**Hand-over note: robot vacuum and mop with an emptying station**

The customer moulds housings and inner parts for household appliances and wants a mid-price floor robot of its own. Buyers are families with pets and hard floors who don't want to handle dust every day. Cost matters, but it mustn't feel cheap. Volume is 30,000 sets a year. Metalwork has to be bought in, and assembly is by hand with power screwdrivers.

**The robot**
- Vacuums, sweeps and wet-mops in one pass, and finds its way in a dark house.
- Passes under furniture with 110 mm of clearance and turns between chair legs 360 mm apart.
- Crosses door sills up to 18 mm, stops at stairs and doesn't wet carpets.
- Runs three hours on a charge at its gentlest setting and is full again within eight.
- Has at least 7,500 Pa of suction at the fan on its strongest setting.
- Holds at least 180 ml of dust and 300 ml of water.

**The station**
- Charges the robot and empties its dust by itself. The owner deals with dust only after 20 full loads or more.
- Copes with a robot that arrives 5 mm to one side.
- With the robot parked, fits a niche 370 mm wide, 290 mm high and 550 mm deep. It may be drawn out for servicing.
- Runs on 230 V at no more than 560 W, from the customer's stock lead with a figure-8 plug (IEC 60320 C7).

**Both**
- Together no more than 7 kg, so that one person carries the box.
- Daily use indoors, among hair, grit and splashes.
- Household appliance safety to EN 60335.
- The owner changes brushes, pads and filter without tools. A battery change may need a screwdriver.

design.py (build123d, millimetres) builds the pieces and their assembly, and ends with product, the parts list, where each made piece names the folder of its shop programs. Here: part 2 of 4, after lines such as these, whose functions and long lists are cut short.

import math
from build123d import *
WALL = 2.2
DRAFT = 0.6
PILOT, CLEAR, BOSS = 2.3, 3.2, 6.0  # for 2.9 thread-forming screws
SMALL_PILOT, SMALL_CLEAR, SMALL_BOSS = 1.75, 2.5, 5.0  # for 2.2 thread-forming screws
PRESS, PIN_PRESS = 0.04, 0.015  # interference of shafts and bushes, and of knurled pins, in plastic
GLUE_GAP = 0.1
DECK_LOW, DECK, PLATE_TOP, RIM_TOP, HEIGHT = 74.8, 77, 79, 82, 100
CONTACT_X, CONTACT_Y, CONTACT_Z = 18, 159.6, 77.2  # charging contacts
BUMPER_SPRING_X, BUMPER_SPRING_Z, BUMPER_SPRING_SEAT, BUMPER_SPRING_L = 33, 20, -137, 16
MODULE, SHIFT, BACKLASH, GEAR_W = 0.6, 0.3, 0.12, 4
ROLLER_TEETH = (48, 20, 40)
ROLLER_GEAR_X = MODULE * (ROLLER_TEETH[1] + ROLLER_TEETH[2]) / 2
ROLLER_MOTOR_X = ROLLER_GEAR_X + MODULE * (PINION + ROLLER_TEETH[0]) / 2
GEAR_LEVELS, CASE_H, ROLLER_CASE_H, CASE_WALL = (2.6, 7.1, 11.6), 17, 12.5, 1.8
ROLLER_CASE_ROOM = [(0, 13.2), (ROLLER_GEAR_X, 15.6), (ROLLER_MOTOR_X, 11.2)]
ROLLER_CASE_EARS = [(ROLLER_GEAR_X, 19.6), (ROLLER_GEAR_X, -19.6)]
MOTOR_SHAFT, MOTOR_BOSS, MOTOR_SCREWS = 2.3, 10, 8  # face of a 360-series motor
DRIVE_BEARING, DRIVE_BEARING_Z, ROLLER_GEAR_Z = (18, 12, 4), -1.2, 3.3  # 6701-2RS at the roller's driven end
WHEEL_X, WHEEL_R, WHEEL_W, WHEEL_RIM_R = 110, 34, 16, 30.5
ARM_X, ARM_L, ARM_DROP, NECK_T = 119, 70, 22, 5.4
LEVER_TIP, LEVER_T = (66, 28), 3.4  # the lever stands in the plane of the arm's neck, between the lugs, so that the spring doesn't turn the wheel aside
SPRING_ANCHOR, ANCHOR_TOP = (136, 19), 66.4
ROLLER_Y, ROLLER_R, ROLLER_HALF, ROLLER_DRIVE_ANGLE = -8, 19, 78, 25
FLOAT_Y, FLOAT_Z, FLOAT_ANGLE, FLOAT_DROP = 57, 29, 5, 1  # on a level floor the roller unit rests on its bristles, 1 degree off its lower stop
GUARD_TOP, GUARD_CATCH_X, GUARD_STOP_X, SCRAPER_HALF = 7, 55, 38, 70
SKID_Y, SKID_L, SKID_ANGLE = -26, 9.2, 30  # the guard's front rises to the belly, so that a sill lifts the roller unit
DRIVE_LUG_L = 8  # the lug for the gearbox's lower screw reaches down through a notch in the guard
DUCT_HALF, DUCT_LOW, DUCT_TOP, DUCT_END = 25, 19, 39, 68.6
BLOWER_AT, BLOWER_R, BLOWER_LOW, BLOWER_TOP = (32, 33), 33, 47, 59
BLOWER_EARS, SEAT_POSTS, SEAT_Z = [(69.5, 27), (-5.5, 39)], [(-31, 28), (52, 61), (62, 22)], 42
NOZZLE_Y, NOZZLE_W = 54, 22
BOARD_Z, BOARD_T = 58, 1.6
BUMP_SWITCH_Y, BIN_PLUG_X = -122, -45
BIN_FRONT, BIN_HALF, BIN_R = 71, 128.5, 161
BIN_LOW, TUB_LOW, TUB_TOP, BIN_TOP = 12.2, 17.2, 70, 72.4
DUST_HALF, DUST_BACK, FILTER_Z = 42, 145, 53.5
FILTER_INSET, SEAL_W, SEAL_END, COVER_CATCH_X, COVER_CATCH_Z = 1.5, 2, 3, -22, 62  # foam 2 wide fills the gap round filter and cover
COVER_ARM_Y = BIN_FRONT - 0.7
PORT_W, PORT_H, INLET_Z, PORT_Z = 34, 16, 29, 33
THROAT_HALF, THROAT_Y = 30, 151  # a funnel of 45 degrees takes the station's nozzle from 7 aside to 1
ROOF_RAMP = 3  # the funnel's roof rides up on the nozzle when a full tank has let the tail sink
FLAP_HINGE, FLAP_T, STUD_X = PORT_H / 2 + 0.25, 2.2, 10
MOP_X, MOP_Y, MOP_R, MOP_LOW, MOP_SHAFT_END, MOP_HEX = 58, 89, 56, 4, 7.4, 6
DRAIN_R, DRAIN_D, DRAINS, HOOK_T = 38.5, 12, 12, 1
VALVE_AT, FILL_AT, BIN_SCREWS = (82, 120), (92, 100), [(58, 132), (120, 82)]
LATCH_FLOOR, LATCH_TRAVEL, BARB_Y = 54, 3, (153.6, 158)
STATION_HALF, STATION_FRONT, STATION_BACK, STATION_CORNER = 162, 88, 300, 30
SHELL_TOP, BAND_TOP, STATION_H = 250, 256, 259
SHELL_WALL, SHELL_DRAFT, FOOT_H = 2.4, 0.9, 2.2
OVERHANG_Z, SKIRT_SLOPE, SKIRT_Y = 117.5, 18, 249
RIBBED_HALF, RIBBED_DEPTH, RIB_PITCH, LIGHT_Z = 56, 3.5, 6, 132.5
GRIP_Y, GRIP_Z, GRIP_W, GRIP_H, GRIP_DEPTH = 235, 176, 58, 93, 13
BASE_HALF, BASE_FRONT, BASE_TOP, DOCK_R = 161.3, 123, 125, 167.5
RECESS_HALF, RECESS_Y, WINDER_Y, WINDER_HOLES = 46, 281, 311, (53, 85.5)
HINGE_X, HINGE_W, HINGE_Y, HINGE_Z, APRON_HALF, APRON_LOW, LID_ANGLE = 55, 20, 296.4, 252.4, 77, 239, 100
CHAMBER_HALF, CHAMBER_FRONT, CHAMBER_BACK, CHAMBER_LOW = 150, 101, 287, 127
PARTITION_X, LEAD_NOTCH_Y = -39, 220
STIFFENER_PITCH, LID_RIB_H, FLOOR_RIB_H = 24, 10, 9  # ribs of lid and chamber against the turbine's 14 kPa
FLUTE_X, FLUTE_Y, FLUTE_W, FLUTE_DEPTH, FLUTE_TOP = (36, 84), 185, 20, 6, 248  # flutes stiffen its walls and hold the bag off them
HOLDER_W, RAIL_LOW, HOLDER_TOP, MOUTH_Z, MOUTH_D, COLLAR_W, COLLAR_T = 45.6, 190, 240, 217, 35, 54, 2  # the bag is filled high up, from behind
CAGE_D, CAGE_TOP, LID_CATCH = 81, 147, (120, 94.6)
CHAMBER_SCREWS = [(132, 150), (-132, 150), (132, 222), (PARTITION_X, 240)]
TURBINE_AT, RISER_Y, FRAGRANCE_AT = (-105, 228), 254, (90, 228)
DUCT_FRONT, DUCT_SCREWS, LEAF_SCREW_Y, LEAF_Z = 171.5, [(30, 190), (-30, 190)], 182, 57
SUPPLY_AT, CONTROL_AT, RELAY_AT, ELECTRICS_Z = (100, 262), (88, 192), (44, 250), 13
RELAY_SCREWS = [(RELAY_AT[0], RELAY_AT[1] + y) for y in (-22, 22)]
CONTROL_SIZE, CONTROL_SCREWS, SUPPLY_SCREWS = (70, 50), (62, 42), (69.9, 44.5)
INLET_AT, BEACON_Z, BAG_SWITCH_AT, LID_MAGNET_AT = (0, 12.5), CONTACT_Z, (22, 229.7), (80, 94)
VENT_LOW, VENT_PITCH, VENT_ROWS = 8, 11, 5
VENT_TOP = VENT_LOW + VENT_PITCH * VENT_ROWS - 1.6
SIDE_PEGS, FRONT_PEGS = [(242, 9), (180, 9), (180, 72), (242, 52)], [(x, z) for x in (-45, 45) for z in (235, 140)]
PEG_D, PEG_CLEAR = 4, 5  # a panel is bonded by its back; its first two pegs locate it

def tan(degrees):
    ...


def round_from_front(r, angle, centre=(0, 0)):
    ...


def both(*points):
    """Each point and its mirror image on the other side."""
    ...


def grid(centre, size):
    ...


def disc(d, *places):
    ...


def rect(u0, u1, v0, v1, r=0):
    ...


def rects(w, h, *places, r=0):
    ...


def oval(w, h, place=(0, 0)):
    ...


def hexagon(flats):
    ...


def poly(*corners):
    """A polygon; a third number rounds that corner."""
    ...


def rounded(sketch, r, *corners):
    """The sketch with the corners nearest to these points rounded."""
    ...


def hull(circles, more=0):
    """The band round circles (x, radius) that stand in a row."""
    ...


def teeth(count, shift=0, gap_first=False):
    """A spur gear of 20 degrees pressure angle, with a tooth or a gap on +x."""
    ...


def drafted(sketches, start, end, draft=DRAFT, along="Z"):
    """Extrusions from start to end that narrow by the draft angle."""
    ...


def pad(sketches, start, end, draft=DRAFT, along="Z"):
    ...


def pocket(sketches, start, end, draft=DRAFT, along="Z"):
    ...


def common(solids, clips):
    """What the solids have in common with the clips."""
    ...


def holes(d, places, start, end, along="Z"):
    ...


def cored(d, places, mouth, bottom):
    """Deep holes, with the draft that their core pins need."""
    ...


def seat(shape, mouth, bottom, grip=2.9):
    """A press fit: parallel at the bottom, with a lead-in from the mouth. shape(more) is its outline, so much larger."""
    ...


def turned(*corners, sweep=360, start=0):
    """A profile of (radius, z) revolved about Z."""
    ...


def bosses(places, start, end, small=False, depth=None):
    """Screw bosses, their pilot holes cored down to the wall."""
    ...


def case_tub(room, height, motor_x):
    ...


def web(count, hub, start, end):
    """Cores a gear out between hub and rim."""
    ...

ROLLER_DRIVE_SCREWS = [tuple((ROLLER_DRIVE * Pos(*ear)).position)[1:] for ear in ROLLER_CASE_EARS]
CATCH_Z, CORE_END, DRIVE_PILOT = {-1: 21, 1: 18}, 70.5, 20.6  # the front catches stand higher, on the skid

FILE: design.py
def arch(r, low):
    lean = (ROLLER_R - low) * tan(1)
    with BuildSketch() as outline:
        with BuildLine():
            ThreePointArc((ROLLER_Y - r, ROLLER_R), (ROLLER_Y, ROLLER_R + r), (ROLLER_Y + r, ROLLER_R))
            Polyline((ROLLER_Y + r, ROLLER_R), (ROLLER_Y + r + lean, low), (ROLLER_Y - r - lean, low), (ROLLER_Y - r, ROLLER_R))
        make_face()
    return outline.sketch


def roller_throat(end=DUCT_END):
    lean = (end - DUCT_END) * tan(DRAFT)
    return drafted(rect(-DUCT_HALF + 1.8 - lean, DUCT_HALF - 1.8 + lean, DUCT_LOW + 1.8 - lean, DUCT_TOP - 1.8 + lean, 2 + lean), end, ROLLER_Y, DRAFT, "Y")[0]


def roller_drive_holes():
    end = -ROLLER_HALF - 3
    return drafted(disc(DRIVE_PILOT + 0.3, (ROLLER_Y, ROLLER_R)), end, end + 4, 0, "X") + drafted(disc(PILOT, *ROLLER_DRIVE_SCREWS), end, end + 10, 0, "X")


def skid(y):
    """The height of the guard's top, ahead of its flat part."""
    return GUARD_TOP + (SKID_Y - y) * tan(SKID_ANGLE)


def make_roller_housing():
    end = ROLLER_HALF + 2
    between = lambda half: drafted(rect(-half, half, -60, 60), GUARD_TOP, 60)[0]
    with BuildPart() as housing:
        add((drafted(arch(22, GUARD_TOP), -90, 90, 0, "X")[0] & between(end)).solid())
        pad(rect(-DUCT_HALF, DUCT_HALF, 0, DUCT_END), FLOAT_Z, DUCT_TOP)
        pad(rect(-DUCT_HALF, DUCT_HALF, 0, DUCT_END), FLOAT_Z, DUCT_LOW)
        pad(rect(-DUCT_HALF, DUCT_HALF, 12, 15), FLOAT_Z, GUARD_TOP)
        pad(disc(4.5, (FLOAT_Y, FLOAT_Z)), -DUCT_HALF - 5, DUCT_HALF + 5, 0, "X")
        # lugs for the gearbox, ledges for the guard's catches
        (y0, z0), (y1, z1) = sorted(ROLLER_DRIVE_SCREWS)
        pad(rect(-end, -end + 8.4, y0 - 3.4, y0 + 3.4), GUARD_TOP, z0 + 3.5)
        pad(rect(-end, -end + DRIVE_LUG_L, 12, y1 + 3.5), GUARD_TOP, z1 + 4)
        pad(rect(-end, -end + DRIVE_LUG_L, 12.6, y1 + 3.5), GUARD_TOP, GUARD_TOP - 2)
        for way, z in CATCH_Z.items():
            pad(rects(10, 2, *both((GUARD_CATCH_X, ROLLER_Y + way * 22))), GUARD_TOP, z, 0.5)
        pad(rects(2, 3.4, *both((GUARD_STOP_X, ROLLER_Y + 22.8))), GUARD_TOP, 15, 1)  # the guard's pegs stand against these ribs
        pocket(poly((SKID_Y, GUARD_TOP), (-36, skid(-36)), (-36, GUARD_TOP)), -90, 90, 0, "X")
        add((drafted(arch(20.2, GUARD_TOP), -90, 90, 0, "X")[0] & between(ROLLER_HALF)).solid(), mode=Mode.SUBTRACT)
        add(roller_throat(), mode=Mode.SUBTRACT)
        pocket(arch(7, GUARD_TOP), end + 1, ROLLER_HALF - 1, 0, "X")  # slot for the roller cap
        add(roller_drive_holes(), mode=Mode.SUBTRACT)
    return housing.part


def catch_windows(way):
    return rects(9, 1.6, *both((GUARD_CATCH_X, ROLLER_Y + way * 22.4)))


def make_roller_guard():
    end, nose, back = ROLLER_HALF + 2, SKID_Y - SKID_L, ROLLER_Y + 24.6
    section = poly((SKID_Y, GUARD_TOP - 2), (nose, skid(nose) - 2), (nose, skid(nose) - 1.1), (nose + 1, skid(nose + 1)), (SKID_Y, GUARD_TOP), (20, GUARD_TOP), (20, GUARD_TOP - 2))
    plan = rect(-end + DRIVE_LUG_L + 0.6, end + 2.2, -40, back + 0.2, 2) + rect(-end + 0.2, 0, -40, ROLLER_Y + 19, 2) + rect(end - 5, end + 9, ROLLER_Y - 9, ROLLER_Y + 9, 3)  # with a tab that a fingertip lifts
    with BuildPart() as guard:
        add(common(drafted(section, -100, 100, 0, "X"), drafted(plan, skid(nose), GUARD_TOP - 2, 1)))
        pocket(rect(-76, CORE_END + 0.5, ROLLER_Y - 15.5, ROLLER_Y + 15.5, 3), GUARD_TOP, GUARD_TOP - 2, 0)
        pad(rect(end + 0.1, end + 2, ROLLER_Y - 8, ROLLER_Y + 8), GUARD_TOP, 14)  # holds the roller cap in
        pad(rects(4, 2, *both((GUARD_STOP_X + 3.1, back - 1.1))), GUARD_TOP, 12, 1)  # pegs that take the roller's end thrust
        for way, root in ((1, GUARD_TOP), (-1, skid(ROLLER_Y - 24.6) - 1.4)):  # catches, each over a window; their 45 degree ramps let go under a pull of 10 N each
            at, z = lambda v: ROLLER_Y + way * v, CATCH_Z[way]
            catch = poly((at(23.2), root), (at(24.6), root), (at(24.4), z + 3.5), (at(23.4), z + 3.5), (at(22.3), z + 1), (at(22.3), z + 0.6), (at(23.1), z - 0.2))
            for x in (GUARD_CATCH_X, -GUARD_CATCH_X):
                add((drafted(catch, x - 5, x + 5, 0, "X")[0] & drafted(rect(x - 4, x + 4, -40, 40), GUARD_TOP, 30)[0]).solid())
            pocket(catch_windows(way), root + 0.7, GUARD_TOP - 2, 0)
    return guard.part


def scraper_section():
    y, top = ROLLER_Y + 16, GUARD_TOP - 2
    return [(y, top), (y + 7, top), (y + 7, top - 1), (y + 1.4, top - 1), (y + 1.2, 1), (y + 0.2, 1)]


def make_scraper():
    """A rubber lip behind the roller, which folds back over a sill."""
    with BuildPart() as scraper:
        pad(poly(*scraper_section()), -SCRAPER_HALF, SCRAPER_HALF, 0, "X")
    return scraper.part


def make_roller_gear_case():
    with BuildPart() as case:
        case_tub(ROLLER_CASE_ROOM, ROLLER_CASE_H, ROLLER_MOTOR_X)
        pad(disc(6.6, *ROLLER_CASE_EARS), ROLLER_CASE_H, 0)
        cored(CLEAR + 0.2, ROLLER_CASE_EARS, ROLLER_CASE_H, 0)
        outer, _, width = DRIVE_BEARING
        for end in (DRIVE_BEARING_Z + width, -2):  # bearing seat, and pilot in the roller housing
            pad(disc(DRIVE_PILOT), 0, end, 1)
        seat(lambda more: disc(outer - PRESS + more), DRIVE_BEARING_Z + width, DRIVE_BEARING_Z, 2.4)
        pocket(disc(outer - 1.4), DRIVE_BEARING_Z, -2, 2)
        pad(disc(4.8, (ROLLER_GEAR_X, 0)), 2, 2.3, 0)
        holes(2 - PIN_PRESS, [(ROLLER_GEAR_X, 0)], 2.3, 0)
    return case.part


def make_roller_gear_cover():
    with BuildPart() as cover:
        pad(hull(ROLLER_CASE_ROOM, CASE_WALL) + disc(6.6, *ROLLER_CASE_EARS), ROLLER_CASE_H, ROLLER_CASE_H + 2, 0)
        pad(hull(ROLLER_CASE_ROOM, -0.1) - hull(ROLLER_CASE_ROOM, -1.1), ROLLER_CASE_H, ROLLER_CASE_H - 0.4, 0)
        holes(4.15, [(0, 0)], ROLLER_CASE_H + 2, ROLLER_CASE_H)
        holes(2.05, [(ROLLER_GEAR_X, 0)], ROLLER_CASE_H + 2, ROLLER_CASE_H)
        holes(CLEAR, ROLLER_CASE_EARS, ROLLER_CASE_H + 2, ROLLER_CASE_H)
    return cover.part


def make_roller_gear():
    top, shoulder = ROLLER_GEAR_Z + GEAR_W, DRIVE_BEARING_Z + DRIVE_BEARING[2]
    with BuildPart() as gear:
        pad(teeth(ROLLER_TEETH[2], 0, True), ROLLER_GEAR_Z, top, 0)
        web(ROLLER_TEETH[2], 13, top, top - 1.8)
        pad(disc(13.4), ROLLER_GEAR_Z, shoulder, 0)
        pad(disc(DRIVE_BEARING[1] + PRESS), shoulder, DRIVE_BEARING_Z, 0)
        pad(disc(DRIVE_BEARING[1] - 0.2), DRIVE_BEARING_Z, -2.2, 10)
        pad(rect(-4, 4, -4, 4, 1), -2.2, -7)  # square spigot that turns the roller
        pad(disc(5.2), top, ROLLER_CASE_H - 0.1)
        pad(disc(4), ROLLER_CASE_H - 0.1, ROLLER_CASE_H + 2, 0)
        pocket(disc(5), -7, top - 2.2)
        cored(2.2, [(0, 0)], top - 2.2, ROLLER_CASE_H)
    return gear.part


def roller_bores():
    """Along z, which is the robot's x: the square socket, and the bore behind the bearing seat."""
    socket = drafted(Rot(0, 0, ROLLER_DRIVE_ANGLE) * rect(-4.1, 4.1, -4.1, 4.1, 1), -ROLLER_HALF + 0.5, -32, 0.55)[0]
    return socket, drafted(disc(12.3), CORE_END - 5, -29, 0.55)[0] + drafted(disc(13 - PRESS), CORE_END, CORE_END - 5, 0)[0]


def make_roller_core():
    start = -ROLLER_HALF + 0.5
    with BuildPart() as core:
        add(turned((0, start), (11.5, start), (11.4, start + 1.8), (8, start + 2), (8, CORE_END), (0, CORE_END)))  # the flange keeps hair from the gears
        pad(rect(7.5, 8.5, -1, 1), start + 1.5, CORE_END, 0)  # key for the bristles
        add(roller_bores(), mode=Mode.SUBTRACT)
    return core.part


def make_roller_cap():
    """Along z, which is the robot's x."""
    with BuildPart() as cap:
        block = Pos(-ROLLER_Y, -ROLLER_R) * arch(6.9, GUARD_TOP)
        pad(disc(23), CORE_END + 0.6, CORE_END + 2.4, 0)
        pad(block, ROLLER_HALF + 2, CORE_END + 0.6, -0.5)
        pocket(rect(-4.8, 4.8, -10, 4.8, 4.5), ROLLER_HALF + 2, CORE_END + 2.6)
        pad(disc(8), CORE_END + 0.6, CORE_END, 0)
        pad(disc(6 + PRESS), CORE_END, CORE_END - 5, 0)
        holes(2.4, [(0, 0)], CORE_END - 5, CORE_END + 3)
    return cap.part


# ======== Air path
def make_blower_seat():
    """Bridges the roller's duct, shuts its trunnions in, stops it above and carries the blower."""
    front = FLOAT_Y - (SEAT_Z - FLOAT_Z - (DUCT_TOP - FLOAT_Z) * math.cos(a := math.radians(FLOAT_ANGLE))) / math.sin(a) * math.cos(a) + (DUCT_TOP - FLOAT_Z) * math.sin(a)
    with BuildPart() as bridge:
        pad(poly((-35, front, 3), (27, front, 1.5), (27, 15, 1), (74, 15, 4), (74, 66, 4), (-35, 66, 4)), SEAT_Z, SEAT_Z + 2, 0)
        pad(rect(-27, 5, front + 0.2, front + 1.8), SEAT_Z + 2, BLOWER_LOW - 0.4)  # stiffens the stop
        pad(rects(3.4, 9, *both((DUCT_HALF + 2.4, FLOAT_Y))), SEAT_Z, FLOAT_Z + 2.3)
        pad(disc(BOSS + 0.2, *BLOWER_EARS), SEAT_Z + 2, BLOWER_LOW + 5)
        cored(PILOT, BLOWER_EARS, BLOWER_LOW + 5, SEAT_Z + 2)
        holes(CLEAR, SEAT_POSTS, SEAT_Z + 2, SEAT_Z)
    return bridge.part


HOOD, HOOD_END = (0, 49, BLOWER_TOP, 72), 68.1


def hood_opening():
    return drafted(disc(26.1, BLOWER_AT), BLOWER_TOP - 1, BLOWER_TOP + 4, 0)


def make_blower_hood():
    x0, x1, z0, z1 = HOOD
    with BuildPart() as hood:
        pad(rect(x0, x1, z0, z1, 3), HOOD_END, 16, DRAFT, "Y")
        pocket(rect(x0 + 1.8, x1 - 1.8, z0 + 1.8, z1 - 1.8, 1.4), HOOD_END, 17.8, DRAFT, "Y")
        add(hood_opening(), mode=Mode.SUBTRACT)
    return hood.part


EXHAUST = (67, 134)


def make_exhaust_duct():
    y0, y1 = NOZZLE_Y - NOZZLE_W / 2, NOZZLE_Y + NOZZLE_W / 2
    around = lambda more, r: rect(y0 - more, y1 + more, BLOWER_LOW - more, BLOWER_TOP + more, r)
    with BuildPart() as duct:
        pad(around(1.9, 2.5), *EXHAUST, -DRAFT, "X")
        pocket(around(0.2, 1.2), EXHAUST[0], EXHAUST[0] + 4.1, 2, "X")  # socket on the blower's nozzle
        pocket(around(GLUE_GAP / 2, 1), EXHAUST[0] + 4.1, EXHAUST[0] + 7, 0, "X")
        pocket(around(GLUE_GAP / 2, 1), EXHAUST[0] + 7, EXHAUST[1], -DRAFT, "X")
    return duct.part


def sheet_piece(outline, thickness):
    with BuildPart() as piece:
        pad(outline, 0, thickness, 0)
    return piece.part


def inlet_seal_edge():
    """Notched for the barbs of the flap behind it, either way up."""
    quarter = [(DUCT_HALF, 13, 3), (STUD_X + 2.3, 13), (STUD_X + 2.3, 10.3, 1), (STUD_X - 2.3, 10.3, 1), (STUD_X - 2.3, 13)]
    half = quarter + [(-x, *rest) for x, *rest in reversed(quarter)]
    return half + [(-x, -y, *r) for x, y, *r in half]


def make_inlet_seal():
    return sheet_piece(poly(*inlet_seal_edge()) - rects(40, PORT_H, (0, 0), r=1), 4)


def make_outlet_seal():
    """Its top bar lies loose against the filter cover's edge."""
    return sheet_piece(rects(49, 13.6, (0, 0), r=3)[0] - rects(39, 6.4, (0, 0), r=1), 4)


def make_blower_ring():
    return sheet_piece(disc(52) - disc(32), 4)


def make_exhaust_foam():
    return sheet_piece(rect(-13, 13, -9, 9, 1), 5)


# ======== Dust and water container
PORT_Y = DUST_BACK + 2 - (TUB_TOP - TUB_LOW) * tan(DRAFT)  # the foot of the port's wall, which is 2 thick all the way up


def bin_outline(inset=0):
    half, front = BIN_HALF - inset, BIN_FRONT + inset
    outline = disc(2 * (BIN_R - inset)) & rect(-half, half, front, 170)
    return rounded(outline, 5 - inset, *both((half, front), (half, 97)))


def flap_studs(z):
    return both((STUD_X, z + PORT_H / 2 + 4.2))


def tub_ports():
    """Inlet and emptying port, each with the holes for its flap's studs; above the inlet the notch for the cover's catch."""
    opening = lambda z: rects(PORT_W, PORT_H, (0, z), r=2) + [disc(2.8, *flap_studs(z))]
    notch = drafted(rects(13, 3.6, (COVER_CATCH_X, COVER_CATCH_Z - 1.7)), BIN_FRONT - 1, BIN_FRONT + 0.9, 0, "Y")
    return drafted(opening(INLET_Z), BIN_FRONT - 1, BIN_FRONT + 3.5, 0, "Y") + notch, drafted(opening(PORT_Z), PORT_Y + 1, DUST_BACK - 1.5, 0, "Y")


def dust_outline(inset=0):
    return rect(-DUST_HALF + inset, DUST_HALF - inset, BIN_FRONT + 2 + inset, DUST_BACK - inset, max(2 - inset, 1))


def funnel(back, more=0):
    half, y = THROAT_HALF + more, THROAT_Y - 0.4 * more
    side = [(half, back, 2), (half, y), (half + 170 - y, 170)]
    return poly(*side, *[(-x, *rest) for x, *rest in reversed(side)])

def make_container_tub():
    floor, roof = TUB_LOW + 2, LATCH_FLOOR - 2
    with BuildPart() as tub:
        pad(bin_outline(), TUB_TOP, TUB_LOW)
        # dust chamber between two water chambers, and the dry well of the latch
        water = (bin_outline(2) & rect(13, 170, 0, 170)) - rect(0, DUST_HALF + 1.8, 0, DUST_BACK + 1.8)
        pocket([dust_outline(), water, water.mirror(Plane.YZ)], TUB_TOP, floor)
        pad(rects(5.6, 2.4, *both(*[(DUST_HALF - 1.6, y) for y in (85, 110, 133)])), floor, FILTER_Z, 0.5)  # the filter lies on these
        pocket(rect(5, 40, BIN_FRONT - 1, BIN_FRONT + 3), TUB_TOP, FILTER_Z + 8.5, 2)  # outlet to the blower
        # domes over the mop motors, open from below
        pad([rounded(rect(s * (DUST_HALF + 1.5), s * 115, BIN_FRONT + 1.5, MOP_Y + 16.6), 6, (s * 115, 106)) for s in (1, -1)], floor, 41)
        pocket([rect(s * 45, s * 113, MOP_Y - 14.8, MOP_Y + 14.6, 3) for s in (1, -1)], TUB_LOW, 39)
        # recess for the station's nozzle, with the latch's well above it
        block = funnel(DUST_BACK - 3, 2) & rect(-60, 60, DUST_BACK + 0.5, 170)
        add(common(drafted(block, floor, LATCH_FLOOR), drafted(bin_outline(1), TUB_TOP, TUB_LOW)))
        pocket(funnel(PORT_Y), TUB_LOW, roof)
        pocket(poly((BIN_R - ROOF_RAMP, roof), (BIN_R, roof), (BIN_R, roof + ROOF_RAMP)), -DUST_HALF, DUST_HALF, 0, "X")
        pocket(rect(-11, 11, DUST_BACK + 1.8, 158.4), TUB_TOP, LATCH_FLOOR)
        pocket(rect(-9.3, 9.3, 157, 165), TUB_TOP, 59)
        pad(disc(3.2, (0, 151)), LATCH_FLOOR, LATCH_FLOOR + 3)
        pad(rect(-11.5, 11.5, 153.9, 155.4), LATCH_FLOOR, LATCH_FLOOR + 10.5)  # guides the slider against the thumb's push
        pad(disc(SMALL_BOSS + 0.2, *both(*BIN_SCREWS)), floor, TUB_LOW + 7.5)
        holes(SMALL_PILOT, both(*BIN_SCREWS), TUB_LOW, TUB_LOW + 5.7)
        holes(6.1, both(VALVE_AT), floor, TUB_LOW)
        add([s for port in tub_ports() for s in port], mode=Mode.SUBTRACT)
    return tub.part


def make_tank_lid():
    with BuildPart() as lid:
        pad(bin_outline(), TUB_TOP, BIN_TOP, 0)
        fillet(lid.edges().group_by(Axis.Z)[-1], 1.5)
        pocket(rect(-DUST_HALF - 0.7, DUST_HALF + 0.7, 60, DUST_BACK + 0.7), BIN_TOP, TUB_TOP, 0)
        tongue = (bin_outline(2.15) - bin_outline(3.5)) & rect(DUST_HALF + 3, 170, 0, 170)
        pad([tongue, tongue.mirror(Plane.YZ)], TUB_TOP, TUB_TOP - 2, 1)  # locates it for welding
        pad(disc(22, *both(FILL_AT)), TUB_TOP, TUB_TOP - 1.5, 1)
        holes(19, both(FILL_AT), BIN_TOP, BIN_TOP - 1.2)
        holes(14, both(FILL_AT), BIN_TOP, TUB_TOP - 1.5)
        pocket(rects(8, 8, *both((FILL_AT[0] - 11, FILL_AT[1])), r=2), BIN_TOP, BIN_TOP - 1.2, 0)  # a nail lifts the plug here
        pocket(rect(-6.3, 6.3, BARB_Y[0] - 0.15, BARB_Y[1] + 0.2), BIN_TOP, TUB_TOP, 0)
    return lid.part


def cover_window():
    return rect(COVER_CATCH_X - 6.4, COVER_CATCH_X + 6.4, COVER_ARM_Y, BIN_FRONT + 1)


def make_filter_cover():
    x, z, arm = COVER_CATCH_X, COVER_CATCH_Z, COVER_ARM_Y
    with BuildPart() as cover:
        pad(rect(-DUST_HALF - 0.5, DUST_HALF + 0.5, BIN_FRONT, DUST_BACK + 0.5) + rect(x - 11, x + 11, arm - 1.3, BIN_FRONT + 1), TUB_TOP, BIN_TOP, 0)
        skirt = dust_outline(FILTER_INSET) - dust_outline(FILTER_INSET + 1.6)
        pad(skirt - rect(SEAL_END + 1, DUST_HALF - FILTER_INSET - 1.6, 60, 80), TUB_TOP, FILTER_Z + 8)  # carries the seal and holds the filter down
        pad(rect(SEAL_END, SEAL_END + 1.8, BIN_FRONT + 2.1, BIN_FRONT + 5.1), TUB_TOP, FILTER_Z + 8)  # bears behind the front wall and keeps the catch in its notch
        # a catch 0.6 deep under a window; a finger under its lip frees it and lifts the cover
        hook = poly((arm - 1.3, TUB_TOP), (arm, TUB_TOP), (arm + 0.1, z), (BIN_FRONT + 0.7, z), (BIN_FRONT + 0.7, z - 0.5), (arm - 0.8, z - 5), (arm - 3.8, z - 5), (arm - 3.8, z - 3.6), (arm - 1.45, z - 3.4))
        add(common(drafted(hook, x - 12, x + 12, 0, "X"), drafted(rect(x - 6.1, x + 6.1, 60, 80), TUB_TOP, z - 6)))
        pocket(cover_window(), BIN_TOP, TUB_TOP, 0)
    return cover.part


def cover_seal_edge():
    """It is open where the air leaves for the blower."""
    def run(inset, r):
        half, front, back = DUST_HALF - inset, BIN_FRONT + 2 + inset, DUST_BACK - inset
        return [(SEAL_END, front, 0.5), (-half, front, r), (-half, back, r), (half, back, r), (half, BIN_FRONT + 2.8, 0.5)]
    return run(FILTER_INSET, 1) + run(FILTER_INSET - SEAL_W, 2.5)[::-1]


def make_cover_seal():
    return sheet_piece(poly(*cover_seal_edge()), 3)


def make_filter_seal():
    return sheet_piece(dust_outline(FILTER_INSET - SEAL_W) - dust_outline(FILTER_INSET), 4)


def make_flap():
    """A non-return flap, flat on z = 0 and centred on its port. 200 Pa bend it open at the groove below its barbed studs."""
    with BuildPart() as flap:
        pad(rect(-PORT_W / 2 - 2, PORT_W / 2 + 2, -PORT_H / 2 - 1.5, PORT_H / 2 + 6, 2), 0, FLAP_T, 0)
        pocket(rect(-25, 25, FLAP_HINGE - 1, FLAP_HINGE + 1), FLAP_T, 0.5, 0)
        add([Pos(*stud) * turned((0, 0), (1.5, 0), (1.5, -2.05), (1.8, -2.35), (1.1, -3.2), (0, -3.2)) for stud in flap_studs(0)])
    return flap.part


def make_fill_plug():
    """Its bead catches under the lid's collar; its pinhole lets air in as the water drains."""
    with BuildPart() as plug:
        add(turned((0.4, -2), (5, -2), (5.2, 0), (9.3, 0), (9.3, -1.2), (7.15, -1.2), (7.15, -3.95), (7.5, -4.3), (6.6, -5.2), (5, -5.2), (4.8, -4), (0.4, -4)))
    return plug.part


def make_latch():
    """The profile lies in (y, z); the barb, with a ramp of 36 degrees, catches 2.4 deep behind the upper housing's skirt."""
    barb, (front, back) = DECK_LOW + 0.4, BARB_Y
    with BuildPart() as latch:
        slider = rect(155.5, 158, LATCH_FLOOR + LATCH_TRAVEL, TUB_TOP) + rect(147.3, 158, TUB_TOP - 2.2, TUB_TOP) + rect(157, 160.8, 62.2, 64.5)  # with the thumb's ledge
        for side in (1, -1):
            pad(slider, 0, side * 9, along="X")
            pad(poly((front, TUB_TOP - 1), (back, TUB_TOP - 1), (back, barb), (back - 0.6, barb), (front, BIN_TOP)), 0, side * 6, along="X")
        pad(disc(3.2, (0, 151)), TUB_TOP - 2, TUB_TOP - 5.2, 0)
    return latch.part


MOP_MOTOR_SCREWS = [(15, 8), (15, -8)]


def make_mop_base():
    plate = BIN_LOW + 2
    motor_screws = both(*[(MOP_X + x, MOP_Y + y) for x, y in MOP_MOTOR_SCREWS])
    with BuildPart() as base:
        pad(bin_outline(0.55), TUB_LOW, BIN_LOW, 8)
        pocket(bin_outline(2.5), TUB_LOW, plate, 8)
        pad([disc(9, *motor_screws), disc(8.4, *both(*BIN_SCREWS)), disc(14, *both((MOP_X, MOP_Y)))], plate, TUB_LOW)
        pocket([disc(5.6, *motor_screws), disc(5, *both(*BIN_SCREWS))], BIN_LOW, TUB_LOW - 2, 1)
        holes(2.8, motor_screws, TUB_LOW, TUB_LOW - 2)
        holes(SMALL_CLEAR, both(*BIN_SCREWS), TUB_LOW, TUB_LOW - 2)
        holes(10.1, both((MOP_X, MOP_Y)), TUB_LOW, BIN_LOW)
        holes(4, both(VALVE_AT), plate, BIN_LOW)
        pocket(rect(BIN_PLUG_X - 7.1, BIN_PLUG_X + 7.1, BIN_FRONT - 1, BIN_FRONT + 5), TUB_LOW, plate, 0)
    return base.part


MOP_DRAINS = [round_from_front(DRAIN_R, 360 / DRAINS * (k + 0.5)) for k in range(DRAINS)]


def make_mop_disc():
    """The water drips into a ring of drains; a dam behind them turns what the spin throws outward down onto the pad."""
    dam = 2 * DRAIN_R + DRAIN_D - 1
    with BuildPart() as mop:
        pad(disc(2 * MOP_R - 4), MOP_LOW, 6, 0)
        pad([disc(2 * MOP_R - 4) - disc(2 * MOP_R - 7), disc(dam + 3.6) - disc(dam)] + [Rot(0, 0, 60 * k + 30) * rect(4, MOP_R - 3, -0.7, 0.7) for k in range(6)], 6, 8.5, 1)
        pad(disc(11), 6, 12)
        seat(lambda more: hexagon(MOP_HEX + 0.1 + more), 12, MOP_SHAFT_END)
        holes(2.8, [(0, 0)], MOP_SHAFT_END, MOP_LOW)
        holes(5.4, [(0, 0)], MOP_LOW, MOP_SHAFT_END - 1.2)
        pocket(disc(DRAIN_D, *MOP_DRAINS), 8.5, MOP_LOW, 1)
    return mop.part


def make_hook_tape():
    """The pad clings to it, and peels off for washing."""
    return sheet_piece(disc(2 * MOP_R - 6) - disc(DRAIN_D, (0, 0), *MOP_DRAINS), HOOK_T)


def make_mop_pad():
    """1 mm thicker than the room under its hook tape, so that the pads carry 3.5 N of the robot's weight, and 7 N with a full tank."""
    return sheet_piece(disc(2 * MOP_R), MOP_LOW - HOOK_T + 1)


# ======== Station
def station_outline(inset=0, recess=RIBBED_DEPTH):
    """The plan at the top of the shell, set back in front for the ribbed panel."""
    outline = rect(-STATION_HALF + inset, STATION_HALF - inset, STATION_FRONT + inset, STATION_BACK - inset, STATION_CORNER - inset)
    return outline - rect(-RIBBED_HALF - inset, RIBBED_HALF + inset, 0, STATION_FRONT + recess + inset) if recess else outline


def flare(z):
    """How far the shell has widened at this height."""
    return (SHELL_TOP - z) * tan(SHELL_DRAFT)


def skirt_z(y):
    return OVERHANG_Z - (y - STATION_FRONT + 2) * tan(SKIRT_SLOPE)


def side_opening(front, gap=0):
    """What the shell's skirt leaves open, seen from the side."""
    return poly((front, FOOT_H * bool(gap)), (front, skirt_z(front) - gap), (SKIRT_Y - gap, skirt_z(SKIRT_Y) - gap, 13 - gap), (SKIRT_Y + 1 - gap, FOOT_H * bool(gap)))


GRIP_PLACE = Pos(STATION_HALF + flare(GRIP_Z), GRIP_Y, GRIP_Z) * Rot(0, -SHELL_DRAFT, 0)
BACK_PLACE = Pos(0, STATION_BACK, SHELL_TOP) * Rot(SHELL_DRAFT, 0, 0) * Pos(0, 0, -SHELL_TOP)
RIBBED_PLACE = Pos(0, STATION_FRONT + RIBBED_DEPTH, SHELL_TOP) * Rot(-SHELL_DRAFT, 0, 0) * Pos(0, 0, -SHELL_TOP)


def peg_holes(pegs):
    """A close hole sets the panel's place, a slot that points at it keeps the panel from turning; the other holes are wide."""
    datum, slot, *others = pegs
    close = PEG_D + GLUE_GAP
    size = (PEG_CLEAR, close) if slot[1] == datum[1] else (close, PEG_CLEAR)
    return [disc(close, datum), oval(*size, slot), disc(PEG_CLEAR, *others)]


def shell_windows():
    """Along x the grip's opening, along y the light's slot and the ribbed panel's peg holes."""
    front = [rect(-3, 3, LIGHT_Z - 7, LIGHT_Z + 7, 1), *peg_holes(FRONT_PEGS)]
    return drafted(oval(GRIP_W + 3.2, GRIP_H + 3.2, (GRIP_Y, GRIP_Z)), 166, 159, 0, "X"), drafted(front, 86, 96, 0, "Y")


def shell_ribs(more=0):
    return rects(14 + more, 1.2 + more, *both((163.5, 135), (163.5, 185))) + rects(1.2 + more, 14 + more, *both((110, 301.5), (110, 86.5)))


def make_station_shell():
    with BuildPart() as shell:
        pad(station_outline(), SHELL_TOP, FOOT_H, -SHELL_DRAFT)
        pocket(station_outline(SHELL_WALL), SHELL_TOP, FOOT_H, -SHELL_DRAFT)
        # ribs that stand on the base's flange
        body = drafted(station_outline(1), SHELL_TOP, BASE_TOP, -SHELL_DRAFT)[0]
        add([(rib & body).solid() for rib in drafted(shell_ribs(), BASE_TOP, SHELL_TOP, -0.55)])
        pocket(side_opening(70), -175, 175, 0, "X")
        archway = poly((-RECESS_HALF - 1.5, 0), (-RECESS_HALF, BASE_TOP, 18), (RECESS_HALF, BASE_TOP, 18), (RECESS_HALF + 1.5, 0))  # round the cord winder
        add(BACK_PLACE * drafted(archway, -10, 10, 0, "Y")[0], mode=Mode.SUBTRACT)
        back = shell.faces().filter_by(lambda face: face.center().Y > STATION_BACK).sort_by(SortBy.AREA)[-1]
        fillet([edge for edge in back.edges() if abs(edge.center().X) < RECESS_HALF + 2 and edge.center().Z < BASE_TOP + 1], 2)
        pocket(poly((-APRON_HALF - 0.3, SHELL_TOP + 1), (-APRON_HALF, APRON_LOW, 3), (APRON_HALF, APRON_LOW, 3), (APRON_HALF + 0.3, SHELL_TOP + 1)), 290, 310, 0, "Y")
        pocket(poly((-156, 0), (-155.7, 12, 3.5), (-148.3, 12, 3.5), (-148, 0)), 280, 310, 0, "Y")  # cord notch
        add([s for window in shell_windows() for s in window], mode=Mode.SUBTRACT)
    return shell.part


def make_grip_recess():
    """A funnel along x through which the bag chamber's wall shows."""
    with BuildPart() as grip:
        pad(oval(GRIP_W + 3, GRIP_H + 3), -SHELL_WALL, 0, 2, "X")
        pad(oval(GRIP_W + 6, GRIP_H + 6), -SHELL_WALL - 1.5, -SHELL_WALL, 2, "X")
        pad(oval(GRIP_W + 1.4, GRIP_H + 1.4), -SHELL_WALL, -GRIP_DEPTH, 42, "X")
        pocket(oval(GRIP_W, GRIP_H), 0, -GRIP_DEPTH, 42, "X")
    return grip.part


def make_ribbed_panel():
    """Its back lies on y = 0."""
    low = OVERHANG_Z - 0.5
    with BuildPart() as panel:
        outline = poly((-RIBBED_HALF + 0.3, SHELL_TOP), (RIBBED_HALF - 0.3, SHELL_TOP), (RIBBED_HALF - 0.3 - flare(low), low), (-RIBBED_HALF + 0.3 + flare(low), low))
        pad(outline, 0, -RIBBED_DEPTH, 1, "Y")
        grooves = [rect(x - 1.5, x + 1.5, low - 2, SHELL_TOP + 2) for x in (RIB_PITCH * (k - 7.5) for k in range(16))]
        pocket(grooves, -RIBBED_DEPTH, -1.6, 4, "Y")
        pocket(rects(3.8, 11.2, (0, LIGHT_Z)), -RIBBED_DEPTH, 0, 1, "Y")
        pad(disc(PEG_D, *FRONT_PEGS), 0, 3.2, 0, "Y")
        holes(1.6, FRONT_PEGS, 3.2, 0, "Y")
    return panel.part


def base_outline(inset=0):
    half, front = BASE_HALF - inset, BASE_FRONT + inset
    outline = rect(-half, half, front, STATION_BACK - 0.7 - inset, 29.5 - inset) - disc(2 * (DOCK_R + inset)) - rect(-RECESS_HALF - inset, RECESS_HALF + inset, RECESS_Y - inset, 320, 4 + inset)
    return rounded(outline, 14 - inset, *both((115, front)))


def base_lean(z):
    return (BASE_TOP - z) * tan(DRAFT)


BASE_FLOOR = FOOT_H + SHELL_WALL
FEET = both((120, 136), (140, 280))
NOSE, NOSE_Y = (24, 19, 50), PORT_Y + 3.3  # half width, underside and top of the duct; the face of the nozzle that meets the container
NOSE_Z, NOSE_BORE, SOCKET_L = (NOSE[1] + NOSE[2]) / 2, (43, 26), 6


def base_windows():
    """Openings in the base's walls, by the way that their slides leave."""
    front = rects(2 * NOSE[0] + 2, NOSE[2] - NOSE[1] + 3, (0, NOSE_Z), r=1) + rects(10, 15, *both((CONTACT_X, CONTACT_Z)), r=1) + rects(16.2, 8.2, (0, BEACON_Z), r=2)
    pegs = peg_holes(SIDE_PEGS)
    right = pegs + [rect(186, 238, VENT_LOW, VENT_TOP, 3), rect(161, 167, 30, 58, 1), rect(171.5, 173.5, 30, 58)]
    back = [rects(22.2, 12.2, INLET_AT, r=1)[0], disc(PILOT, *[(0, z) for z in WINDER_HOLES])]
    return {"-Y": drafted(front, 158, 173, 0, "Y"), "+X": drafted(pegs, 163, 157, 0, "X"), "-X": drafted(right, -163, -157, 0, "X"), "+Y": drafted(back, RECESS_Y + 8, RECESS_Y - 5, 0, "Y")}


def winder_seat():
    return drafted(rect(-9, 9, WINDER_HOLES[0] - 9, BASE_TOP - 2), STATION_BACK + 3, RECESS_Y - 1, DRAFT, "Y")


def make_station_base():
    with BuildPart() as base:
        pad(base_outline(), BASE_TOP, FOOT_H)
        soffit = station_outline(SHELL_WALL + 0.2 - flare(BASE_TOP))
        pad(soffit, BASE_TOP, BASE_TOP - SHELL_WALL, 0)
        pocket(base_outline(SHELL_WALL), BASE_TOP, BASE_FLOOR)
        # partition between the turbine's exhaust and the electrics, with a notch that its two leads fill
        add(common(drafted(rect(PARTITION_X - 1.8, PARTITION_X + 1.8, 150, STATION_BACK), BASE_FLOOR, BASE_TOP, 0.55), drafted(base_outline(1), BASE_TOP, FOOT_H)))
        pocket(rects(10, 4.2, (PARTITION_X, LEAD_NOTCH_Y)), BASE_TOP, BASE_TOP - 2.2, 3)
        pad(disc(10.4, *FEET) - disc(8.2, *FEET), FOOT_H, FOOT_H - 0.5)  # rims that locate the feet
        pad(disc(54.4, TURBINE_AT) - disc(50, TURBINE_AT), BASE_FLOOR, 14)
        pad(disc(16, *CHAMBER_SCREWS), BASE_FLOOR, CHAMBER_LOW)
        pocket(disc(12, *CHAMBER_SCREWS), FOOT_H, CHAMBER_LOW - 2)
        holes(CLEAR, CHAMBER_SCREWS, CHAMBER_LOW, CHAMBER_LOW - 2)
        bosses(DUCT_SCREWS, BASE_FLOOR, NOSE[1])
        pad(rects(36, 1.6, (0, RISER_Y - 10)), BASE_FLOOR, NOSE[1])  # under the riser
        bosses(grid(SUPPLY_AT, SUPPLY_SCREWS) + grid(CONTROL_AT, CONTROL_SCREWS) + RELAY_SCREWS, BASE_FLOOR, ELECTRICS_Z)
        add(winder_seat(), mode=Mode.SUBTRACT)
        pad(disc(BOSS, *[(0, z) for z in WINDER_HOLES]), RECESS_Y - 2, RECESS_Y + 7, DRAFT, "Y")
        add([s for window in base_windows().values() for s in window], mode=Mode.SUBTRACT)
    return base.part


def make_turbine_cover():
    """Roofs the turbine's bay, so that its exhaust leaves by the vent alone; the chamber holds it down."""
    bay = lambda inset, wall: base_outline(inset) & rect(-170, PARTITION_X - wall, 0, 310)
    with BuildPart() as cover:
        pad(bay(0.2, -1.5), BASE_TOP, CHAMBER_LOW, 0)
        lip = bay(SHELL_WALL + 0.2, 0.9) - bay(SHELL_WALL + 1.6, 2.3)
        pad(lip - rects(12, 4.6, (PARTITION_X, LEAD_NOTCH_Y)), BASE_TOP, BASE_TOP - 3, 1)
        pocket([disc(80.4, TURBINE_AT), disc(13.9, *CHAMBER_SCREWS), *shell_ribs(0.8)], CHAMBER_LOW, BASE_TOP - 3, 0)
    return cover.part


def side_panel(side, front, pitch):
    """Its back lies on x = 0; it fills the shell's side opening."""
    with BuildPart() as panel:
        pad(side_opening(front, 0.4), 0, side * 3.4, 1, "X")
        pocket([rect(y - pitch / 4, y + pitch / 4, 0, 110) for y in (front + pitch * (k + 0.8) for k in range(int((SKIRT_Y - front - 3) / pitch)))], side * 3.4, side * 1.7, 3, "X")
        if side < 0:  # the turbine breathes out here
            rows = [VENT_LOW + VENT_PITCH * k for k in range(VENT_ROWS)]
            pocket([rect(y - 0.8, y + 0.8, z, z + VENT_PITCH - 1.6) for y in (front + pitch * (k + 0.8) for k in range(2, 14)) for z in rows], side * 1.8, 0, 0, "X")
        pad(disc(PEG_D, *SIDE_PEGS), 0, -side * 3, 0, "X")
        holes(1.6, SIDE_PEGS, -side * 3, 0, "X")
    return panel.part


def make_left_side_panel():
    return side_panel(1, 158, 3.6)


def make_vent_panel():
    return side_panel(-1, 175.5, 4.3)


def make_cord_winder():
    with BuildPart() as winder:
        pad(rect(-30, 30, 21, 117, 8), WINDER_Y, WINDER_Y + 2.5, 1, "Y")
        middle = (0, sum(WINDER_HOLES) / 2)
        pad(oval(24, 58, middle) - oval(20, 54, middle), WINDER_Y, RECESS_Y, DRAFT, "Y")
        places = [(0, z) for z in WINDER_HOLES]
        pad(disc(9.6, *places), WINDER_Y, RECESS_Y + 7, DRAFT, "Y")
        pocket(disc(6.2, *places), WINDER_Y + 2.5, RECESS_Y + 9, DRAFT, "Y")
        holes(CLEAR, places, RECESS_Y + 9, RECESS_Y + 7, "Y")
    return winder.part


def chamber_outline(inset=0):
    return rect(-CHAMBER_HALF + inset, CHAMBER_HALF - inset, CHAMBER_FRONT + inset, CHAMBER_BACK - inset, 20 - inset)


CHAMBER_FLOOR, GASKET_Z = CHAMBER_LOW + WALL, BAND_TOP - 3.2
BAG_LOW, CHAMBER_LEAN = CHAMBER_FLOOR + FLOOR_RIB_H, (BAND_TOP - CHAMBER_FLOOR) * tan(DRAFT)
SPIGOT_W, COLLAR_Y = 41, RISER_Y - HOLDER_W / 2 - 0.5  # the back of the bag's collar


def flutes(more=0):
    """The plans of the flutes' hollows at the chamber's underside, so much larger."""
    across, deep = FLUTE_W - 2 * WALL + 2 * more, 2 * (CHAMBER_LEAN + FLUTE_DEPTH + more)
    return rects(across, deep, *both(*[(x, y) for x in FLUTE_X for y in (CHAMBER_FRONT, CHAMBER_BACK)])) + rects(deep, across, *both((CHAMBER_HALF, FLUTE_Y)))


def round_riser(width, r):
    return rects(width, width, (0, RISER_Y), r=r)[0]


def make_bag_chamber():
    """The tub for the bag; its rim is the grey band under the lid."""
    under = BAND_TOP - WALL
    with BuildPart() as chamber:
        pad(station_outline(), SHELL_TOP, BAND_TOP, 1)
        apron = poly((-APRON_HALF, SHELL_TOP), (-APRON_HALF + 0.2, APRON_LOW + 0.2, 3), (APRON_HALF - 0.2, APRON_LOW + 0.2, 3), (APRON_HALF, SHELL_TOP))
        add(common(drafted(apron, 290, 310, 0, "Y"), drafted(rect(-90, 90, STATION_BACK - 2, STATION_BACK), SHELL_TOP, APRON_LOW)))
        pocket(station_outline(2), SHELL_TOP, under, 1)
        pad(chamber_outline(-3.6), under, GASKET_Z - 2, 1)
        pad(chamber_outline(), under, CHAMBER_LOW)
        pocket(chamber_outline(WALL), BAND_TOP, CHAMBER_FLOOR)
        pocket(chamber_outline(-2.2), BAND_TOP, GASKET_Z, 1)
        add(common(drafted(flutes(WALL), CHAMBER_LOW + 1, FLUTE_TOP), drafted(chamber_outline(1), under, CHAMBER_LOW)))
        pad(disc(8.6, *both(LID_CATCH)), under, under - 1.2, 1)
        holes(6.1, both(LID_CATCH), BAND_TOP, BAND_TOP - 1.5)
        # hinges: in each cheek a slot from below and one from above make the pin's eye; a rounded rear edge
        cheeks = both(*[(HINGE_X + s * (HINGE_W / 2 + 2), 295.2) for s in (1, -1)])
        pad(rects(3.8, 7.4, *cheeks), under, HINGE_Z - 3, 1)
        for x in (HINGE_X, -HINGE_X):
            pocket(oval(2.1, 12, (HINGE_Y, HINGE_Z + 4.95)), x - HINGE_W / 2 - 1.9, x + HINGE_W / 2 + 1.9, 0, "X")
            for s in (1, -1):
                pocket(oval(2.1, 12, (HINGE_Y, HINGE_Z - 4.95)), x + s * (HINGE_W / 2 + 1.9), x + s * (HINGE_W / 2 + 5), 0, "X")
        pocket(rects(HINGE_W + 0.4, 12, *both((HINGE_X, 298))), BAND_TOP, HINGE_Z - 5.2, 0)
        pocket(rect(HINGE_Y, 305, HINGE_Z, 260) - disc(2 * (BAND_TOP - HINGE_Z) - 0.1, (HINGE_Y, HINGE_Z)), -170, 170, 0, "X")
        # floor: spigot for the bag holder, grille over the turbine, rings for its filter and the fragrance pot
        pad(round_riser(SPIGOT_W, 4), CHAMBER_FLOOR, BAG_LOW + 10)
        ribs = rects(1.4, CHAMBER_BACK - CHAMBER_FRONT - 4.6, *[(STIFFENER_PITCH * (k - 5.5), (CHAMBER_FRONT + CHAMBER_BACK) / 2) for k in range(12)])
        pad([rib - disc(CAGE_D + 3, TURBINE_AT) - disc(42, FRAGRANCE_AT) for rib in ribs], CHAMBER_FLOOR, BAG_LOW)
        pocket(flutes(), CHAMBER_LOW, FLUTE_TOP - WALL)
        pocket(round_riser(SPIGOT_W - 3.6, 2), BAG_LOW + 10, CHAMBER_FLOOR)
        holes(35.8, [(0, RISER_Y)], CHAMBER_LOW, CHAMBER_FLOOR)
        pocket([oval(44 - 1.1 * k * k, 3.5, (TURBINE_AT[0], TURBINE_AT[1] + 6 * k)) for k in range(-3, 4)], CHAMBER_FLOOR, CHAMBER_LOW, 0)
        pad(disc(74, TURBINE_AT) - disc(70.4, TURBINE_AT), CHAMBER_FLOOR, CHAMBER_FLOOR + 4)
        pad(disc(44, FRAGRANCE_AT) - disc(40.4, FRAGRANCE_AT), CHAMBER_FLOOR, CHAMBER_FLOOR + 5)
        pad(disc(80, TURBINE_AT) - disc(76.4, TURBINE_AT), CHAMBER_LOW, CHAMBER_LOW - 3, 0)  # centres the turbine by its seal
        pad(disc(BOSS + 0.2, *CHAMBER_SCREWS), CHAMBER_FLOOR, CHAMBER_LOW + 10)
        holes(PILOT, CHAMBER_SCREWS, CHAMBER_LOW, CHAMBER_LOW + 8.2)
        pocket(rects(7.1, 4.7, BAG_SWITCH_AT), CHAMBER_FLOOR, CHAMBER_LOW, 0)
    return chamber.part


def holder_mouth():
    return drafted(disc(MOUTH_D, (0, MOUTH_Z)), COLLAR_Y, COLLAR_Y + 5, 0, "Y")


def make_bag_holder():
    """A standpipe that turns the dirt forward into the bag; the collar slides down its rails, over the mouth."""
    front, back, slot = RISER_Y - HOLDER_W / 2, RISER_Y + HOLDER_W / 2, COLLAR_W / 2 + 0.3
    lip = COLLAR_Y - COLLAR_T - 0.1
    bend = lambda wall: drafted(poly((back - 18 - wall, HOLDER_TOP + 1), (back + 1, HOLDER_TOP + 1), (back + 1, HOLDER_TOP - 18 - wall)), -40, 40, 0, "X")
    rail = poly((15, front), (slot, front), (slot, lip), (slot - 4.5, lip), (slot - 4.5, lip - 2.5), (slot + 2.6, lip - 2.5), (slot + 2.6, front + 2.6), (15, front + 2.6))
    with BuildPart() as holder:
        pad(round_riser(HOLDER_W, 6) + rail + rail.mirror(Plane.YZ), RAIL_LOW, HOLDER_TOP)
        pad(round_riser(HOLDER_W, 6), RAIL_LOW, BAG_LOW)
        add(bend(0), mode=Mode.SUBTRACT)
        bore = drafted(round_riser(SPIGOT_W + GLUE_GAP - 2 * FLOOR_RIB_H * tan(DRAFT), 4), BAG_LOW, HOLDER_TOP - 2.4)[0]
        add([bore.cut(*bend(3.4)).solid(), *holder_mouth()], mode=Mode.SUBTRACT)
    return holder.part


def make_filter_cage():
    """Holds the bag off the turbine's intake, which draws from all round between its legs."""
    under = CAGE_TOP - 2
    legs = lambda inner, outer: [Rot(0, 0, 45 * k + 22.5) * rect(inner, outer, -0.9, 0.9) for k in range(8)]
    with BuildPart() as cage:
        pad(disc(CAGE_D), under, CAGE_TOP, 2)
        pocket([oval(56 - 2 * k * k, 4, (0, 7.5 * k)) for k in range(-3, 4)], CAGE_TOP, under, 0)
        pad(legs(32, CAGE_D / 2 - 0.3), under, CHAMBER_FLOOR)
        pocket(disc(74.4), CHAMBER_FLOOR, CHAMBER_FLOOR + 6)  # they stand round the filter's ring and hold the filter down
    return cage.part


def hinge_hole(side):
    return drafted(disc(2 - PIN_PRESS, (HINGE_Y, HINGE_Z)), side * (HINGE_X - 11), side * (HINGE_X + 11), 0, "X")


def make_station_lid():
    with BuildPart() as lid:
        pad(station_outline(0, 0), BAND_TOP, STATION_H, 1)
        chamfer(lid.edges().group_by(Axis.Z)[-1], 0.8)
        heel = HINGE_Y - 0.5  # the open lid leans on the bevel behind it
        pocket(poly((heel, BAND_TOP), (heel + 9, BAND_TOP), (heel + 9, BAND_TOP + 9 * tan(LID_ANGLE - 90))), -170, 170, 0, "X")
        knuckle = oval(7, 14, (HINGE_Y, HINGE_Z + 3.5)) & rect(280, 310, 240, BAND_TOP + 1)
        for x in (HINGE_X, -HINGE_X):
            add(common(drafted(knuckle, x - HINGE_W, x + HINGE_W, 0, "X"), drafted(rects(HINGE_W, 20, (x, HINGE_Y)), BAND_TOP + 1, 245)))
        add(hinge_hole(1) + hinge_hole(-1), mode=Mode.SUBTRACT)
        pad([rect(x - 0.9, x + 0.9, CHAMBER_FRONT + 3.2, CHAMBER_BACK - 3.5) for x in (STIFFENER_PITCH * (k - 5) for k in range(11))], BAND_TOP, BAND_TOP - LID_RIB_H, 1)
        holes(6.1, [LID_MAGNET_AT, *both(LID_CATCH)], BAND_TOP, BAND_TOP + 1.5)
    return lid.part


def make_lid_gasket():
    """A lip of 40 Shore A that leans outward: 2.5 N bend it down by 0.25 all round, and the suction presses it on."""
    root, foot, lean, top = 0.5, 0.9, 46, BAND_TOP - GASKET_Z + 0.25
    tip = root - (top - 0.3 - foot) * tan(lean)
    with BuildPart() as gasket:
        pad(chamber_outline(root), 0, foot, 0)
        pad(chamber_outline(root), foot, top - 0.3, -lean)
        pad(chamber_outline(tip), top - 0.3, top, 0)
        pocket(chamber_outline(tip + 0.9), top, foot, lean)
        pocket(chamber_outline(WALL), foot, 0, 0)
    return gasket.part


def nozzle_tube(more, end):
    return drafted(rects(NOSE_BORE[0] + 5.2 + more, NOSE_BORE[1] + 4.4 + more, (0, NOSE_Z), r=3 + more / 2), NOSE_Y, end, DRAFT, "Y")[0]


def make_dock_nozzle():
    """Its flange backs the seal and runs up the container's funnel, which swings the robot's tail into line."""
    end = DUCT_FRONT + SOCKET_L
    with BuildPart() as nozzle:
        add(nozzle_tube(0, end))
        pad(rects(2 * THROAT_HALF - 2, NOSE_BORE[1] + 6.2, (0, NOSE_Z), r=3), NOSE_Y, NOSE_Y + 2.4, 3, "Y")
        pocket(rects(*NOSE_BORE, (0, NOSE_Z), r=1), NOSE_Y, end, DRAFT, "Y")
    return nozzle.part


def duct_bores():
    """The socket for the nozzle, and the level run."""
    run = drafted(rects(2 * NOSE[0] - 4.6, NOSE[2] - NOSE[1] - 4, (0, NOSE_Z), r=2), DUCT_FRONT + SOCKET_L, RISER_Y + 19.5, DRAFT, "Y")[0]
    return nozzle_tube(GLUE_GAP, DUCT_FRONT + SOCKET_L).fuse(run)


def make_station_duct():
    half, low, top = NOSE
    with BuildPart() as duct:
        pad(rect(-half, half, DUCT_FRONT + 1, RISER_Y + 22), low, top)
        for end in (top + 1.6, low - 1.6):
            pad(rect(-half - 2.2, half + 2.2, DUCT_FRONT, DUCT_FRONT + SOCKET_L + 1.5), low, end)
        pad(disc(42.6, (0, RISER_Y)), top, CHAMBER_LOW - 3)
        pad(rects(14, 9, *[(x * 0.93, y) for x, y in DUCT_SCREWS], r=3), low, low + 2, 0)
        add(duct_bores(), mode=Mode.SUBTRACT)
        pocket(disc(37.6, (0, RISER_Y)), CHAMBER_LOW - 3, top - 4)
        holes(CLEAR, DUCT_SCREWS, low + 2, low)
        bosses(both((CONTACT_X, LEAF_SCREW_Y)), top, LEAF_Z, small=True)
    return duct.part


def make_port_seal():
    return sheet_piece(rects(NOSE_BORE[0] + 9, NOSE_BORE[1] + 6, (0, 0), r=3)[0] - rects(*NOSE_BORE, (0, 0), r=1), 4)


def make_riser_seal():
    return sheet_piece(disc(46) - disc(35), 4)


def make_turbine_seal():
    return sheet_piece(disc(76) - disc(52), 8)


def make_turbine_mount():
    return sheet_piece(disc(50) - disc(24), 8)


def make_motor_filter():
    return sheet_piece(disc(72), 6)


def make_vent_foam():
    return sheet_piece(rects(58, VENT_TOP - VENT_LOW + 5.6, (0, 0), r=2), 4)


def make_fragrance_pot():
    with BuildPart() as pot:
        add(turned((18.5, 0), (20, 0), (20, 3), (19.9, 7.2), (19.1, 8), (0, 8), (0, 6.5), (18.4, 6.5)))
        pocket([oval(20, 2, (0, 5 * k)) for k in range(-2, 3)], 8, 6.5, 0)
    return pot.part


LEAF_T, LEAF_W, LEAF_R = 0.3, 8, 0.8
LEAF_PATH = [(LEAF_SCREW_Y + 4, LEAF_Z), (173, LEAF_Z), (173, 72), (CONTACT_Y + 1.5, 72), (CONTACT_Y + 1.5, 82)]  # along its front and underside, as the docked robot holds it: free, it leans 8 degrees forward


def make_contact_leaf():
    (y0, z0), (y1, _), (_, z1), (y2, _), (_, z2) = LEAF_PATH
    t, r = LEAF_T, LEAF_R
    with BuildPart() as leaf:
        pad(poly((y0, z0), (y1, z0, r + t), (y1, z1, r), (y2, z1, r + t), (y2, z2), (y2 + t, z2), (y2 + t, z1 + t, r), (y1 + t, z1 + t, r + t), (y1 + t, z0 + t, r), (y0, z0 + t)), -LEAF_W / 2, LEAF_W / 2, 0, "X")
        holes(SMALL_CLEAR, [(0, LEAF_SCREW_Y)], z0 - 1, z0 + 1)
    return leaf.part


def make_control_board():
    with BuildPart() as board:
        pad(rects(*CONTROL_SIZE, (0, 0), r=2), 0, BOARD_T, 0)
        holes(CLEAR, grid((0, 0), CONTROL_SCREWS), 0, BOARD_T)
    return board.part

def wheel_spring_line(side):
    """From the lever's edge to the anchor's boss."""
    z = WHEEL_R + LEVER_TIP[1]
    eye, anchor = Vector(side * (ARM_X + NECK_T - LEVER_T / 2), -LEVER_TIP[0], z), Vector(side * SPRING_ANCHOR[0], SPRING_ANCHOR[1], z)
    way = (anchor - eye).normalized()
    return Edge.make_line(eye + way * 3.3, anchor - way * 3.1)


LATCH_SPRING_L = TUB_TOP - 2.2 - LATCH_FLOOR
SPRINGS = {"wheel": (1.0, 8.4, wheel_spring_line(1).length), "bumper": (0.4, 5.8, BUMPER_SPRING_L), "latch": (0.4, 4.4, LATCH_SPRING_L)}  # wire, outside, length


def coil(wire, outer, length):
    return sheet_piece(disc(outer) - disc(outer - 2 * wire), length)


def make_wheel_spring():
    return coil(*SPRINGS["wheel"])


def make_bumper_spring():
    return coil(*SPRINGS["bumper"])


def make_latch_spring():
    return coil(*SPRINGS["latch"])


# ======== Bought parts
def screw(d, length, head, high=0):
    """With a pan head of this height, or countersunk."""
    top = [(d / 2, 0), (head / 2, 0), (head / 2, 0.57 * high), (head / 3, high)] if high else [(d / 2, (d - head) / 2), (head / 2, 0)]
    with BuildPart() as part:
        add(turned((0, -length), (d / 2, -length), *top, (0, high)))
        pocket(rect(-d / 2, d / 2, -0.3, 0.3) + rect(-0.3, 0.3, -d / 2, d / 2), high, high / 3 if high else -0.8, 0)
    return part.part


def ring(outer, bore, length):
    return sheet_piece(disc(outer) - disc(bore), length)


def can_motor(d, length, encoder=False):
    """Its face lies on z = 0, the shaft points to +z."""
    with BuildPart() as motor:
        add(turned((0, -length), (d / 2 - 0.5, -length), (d / 2 - 0.5, 4 - length), (d / 2, 4 - length), (d / 2, -0.6), (d / 2 - 0.6, 0), (MOTOR_BOSS / 2, 0), (MOTOR_BOSS / 2, 2), (0, 2)))
        holes(MOTOR_SHAFT + 0.04, [(0, 0)], 2, -4)
        holes(2.5, [(0, MOTOR_SCREWS), (0, -MOTOR_SCREWS)], 0, -4)
        if encoder:  # Hall board and the cap over its magnet
            pad(disc(d - 3), -length, -length - 1.6, 0)
            pad(disc(16), -length - 1.6, -length - 6.5, 0)
        else:
            pad(disc(8), -length, -length - 2, 0)
            pad(rects(0.5, 2.8, (9, 0), (-9, 0)), -length, -length - 3, 0)
    return motor.part


def motor_shaft():
    with BuildPart() as shaft:
        add(turned((0, -3.9), (MOTOR_SHAFT / 2, -3.9), (MOTOR_SHAFT / 2, 11.7), (0.9, 12), (0, 12)))
    return shaft.part


def mop_motor():
    with BuildPart() as motor:
        pad(rect(-11, 22, -13, 13, 3), 0, 21, 0)
        pad(disc(20.4, (0, 10.5)), 22, 50, 0, "X")
        pad(rects(2.4, 0.5, (6, 10.5), (-6, 10.5)), 50, 53, 0, "X")
        pad(disc(10), 0, -1.5, 0)
        holes(6.06, [(0, 0)], -1.5, 12)
        holes(2.5, MOP_MOTOR_SCREWS, 0, 5)
    return motor.part


def mop_shaft():
    with BuildPart() as shaft:
        pad(disc(6), 11.9, -4, 0)
        pad(hexagon(MOP_HEX), -4, MOP_SHAFT_END - TUB_LOW, 0)
        holes(2.5, [(0, 0)], MOP_SHAFT_END - TUB_LOW, -4.3)
    return shaft.part
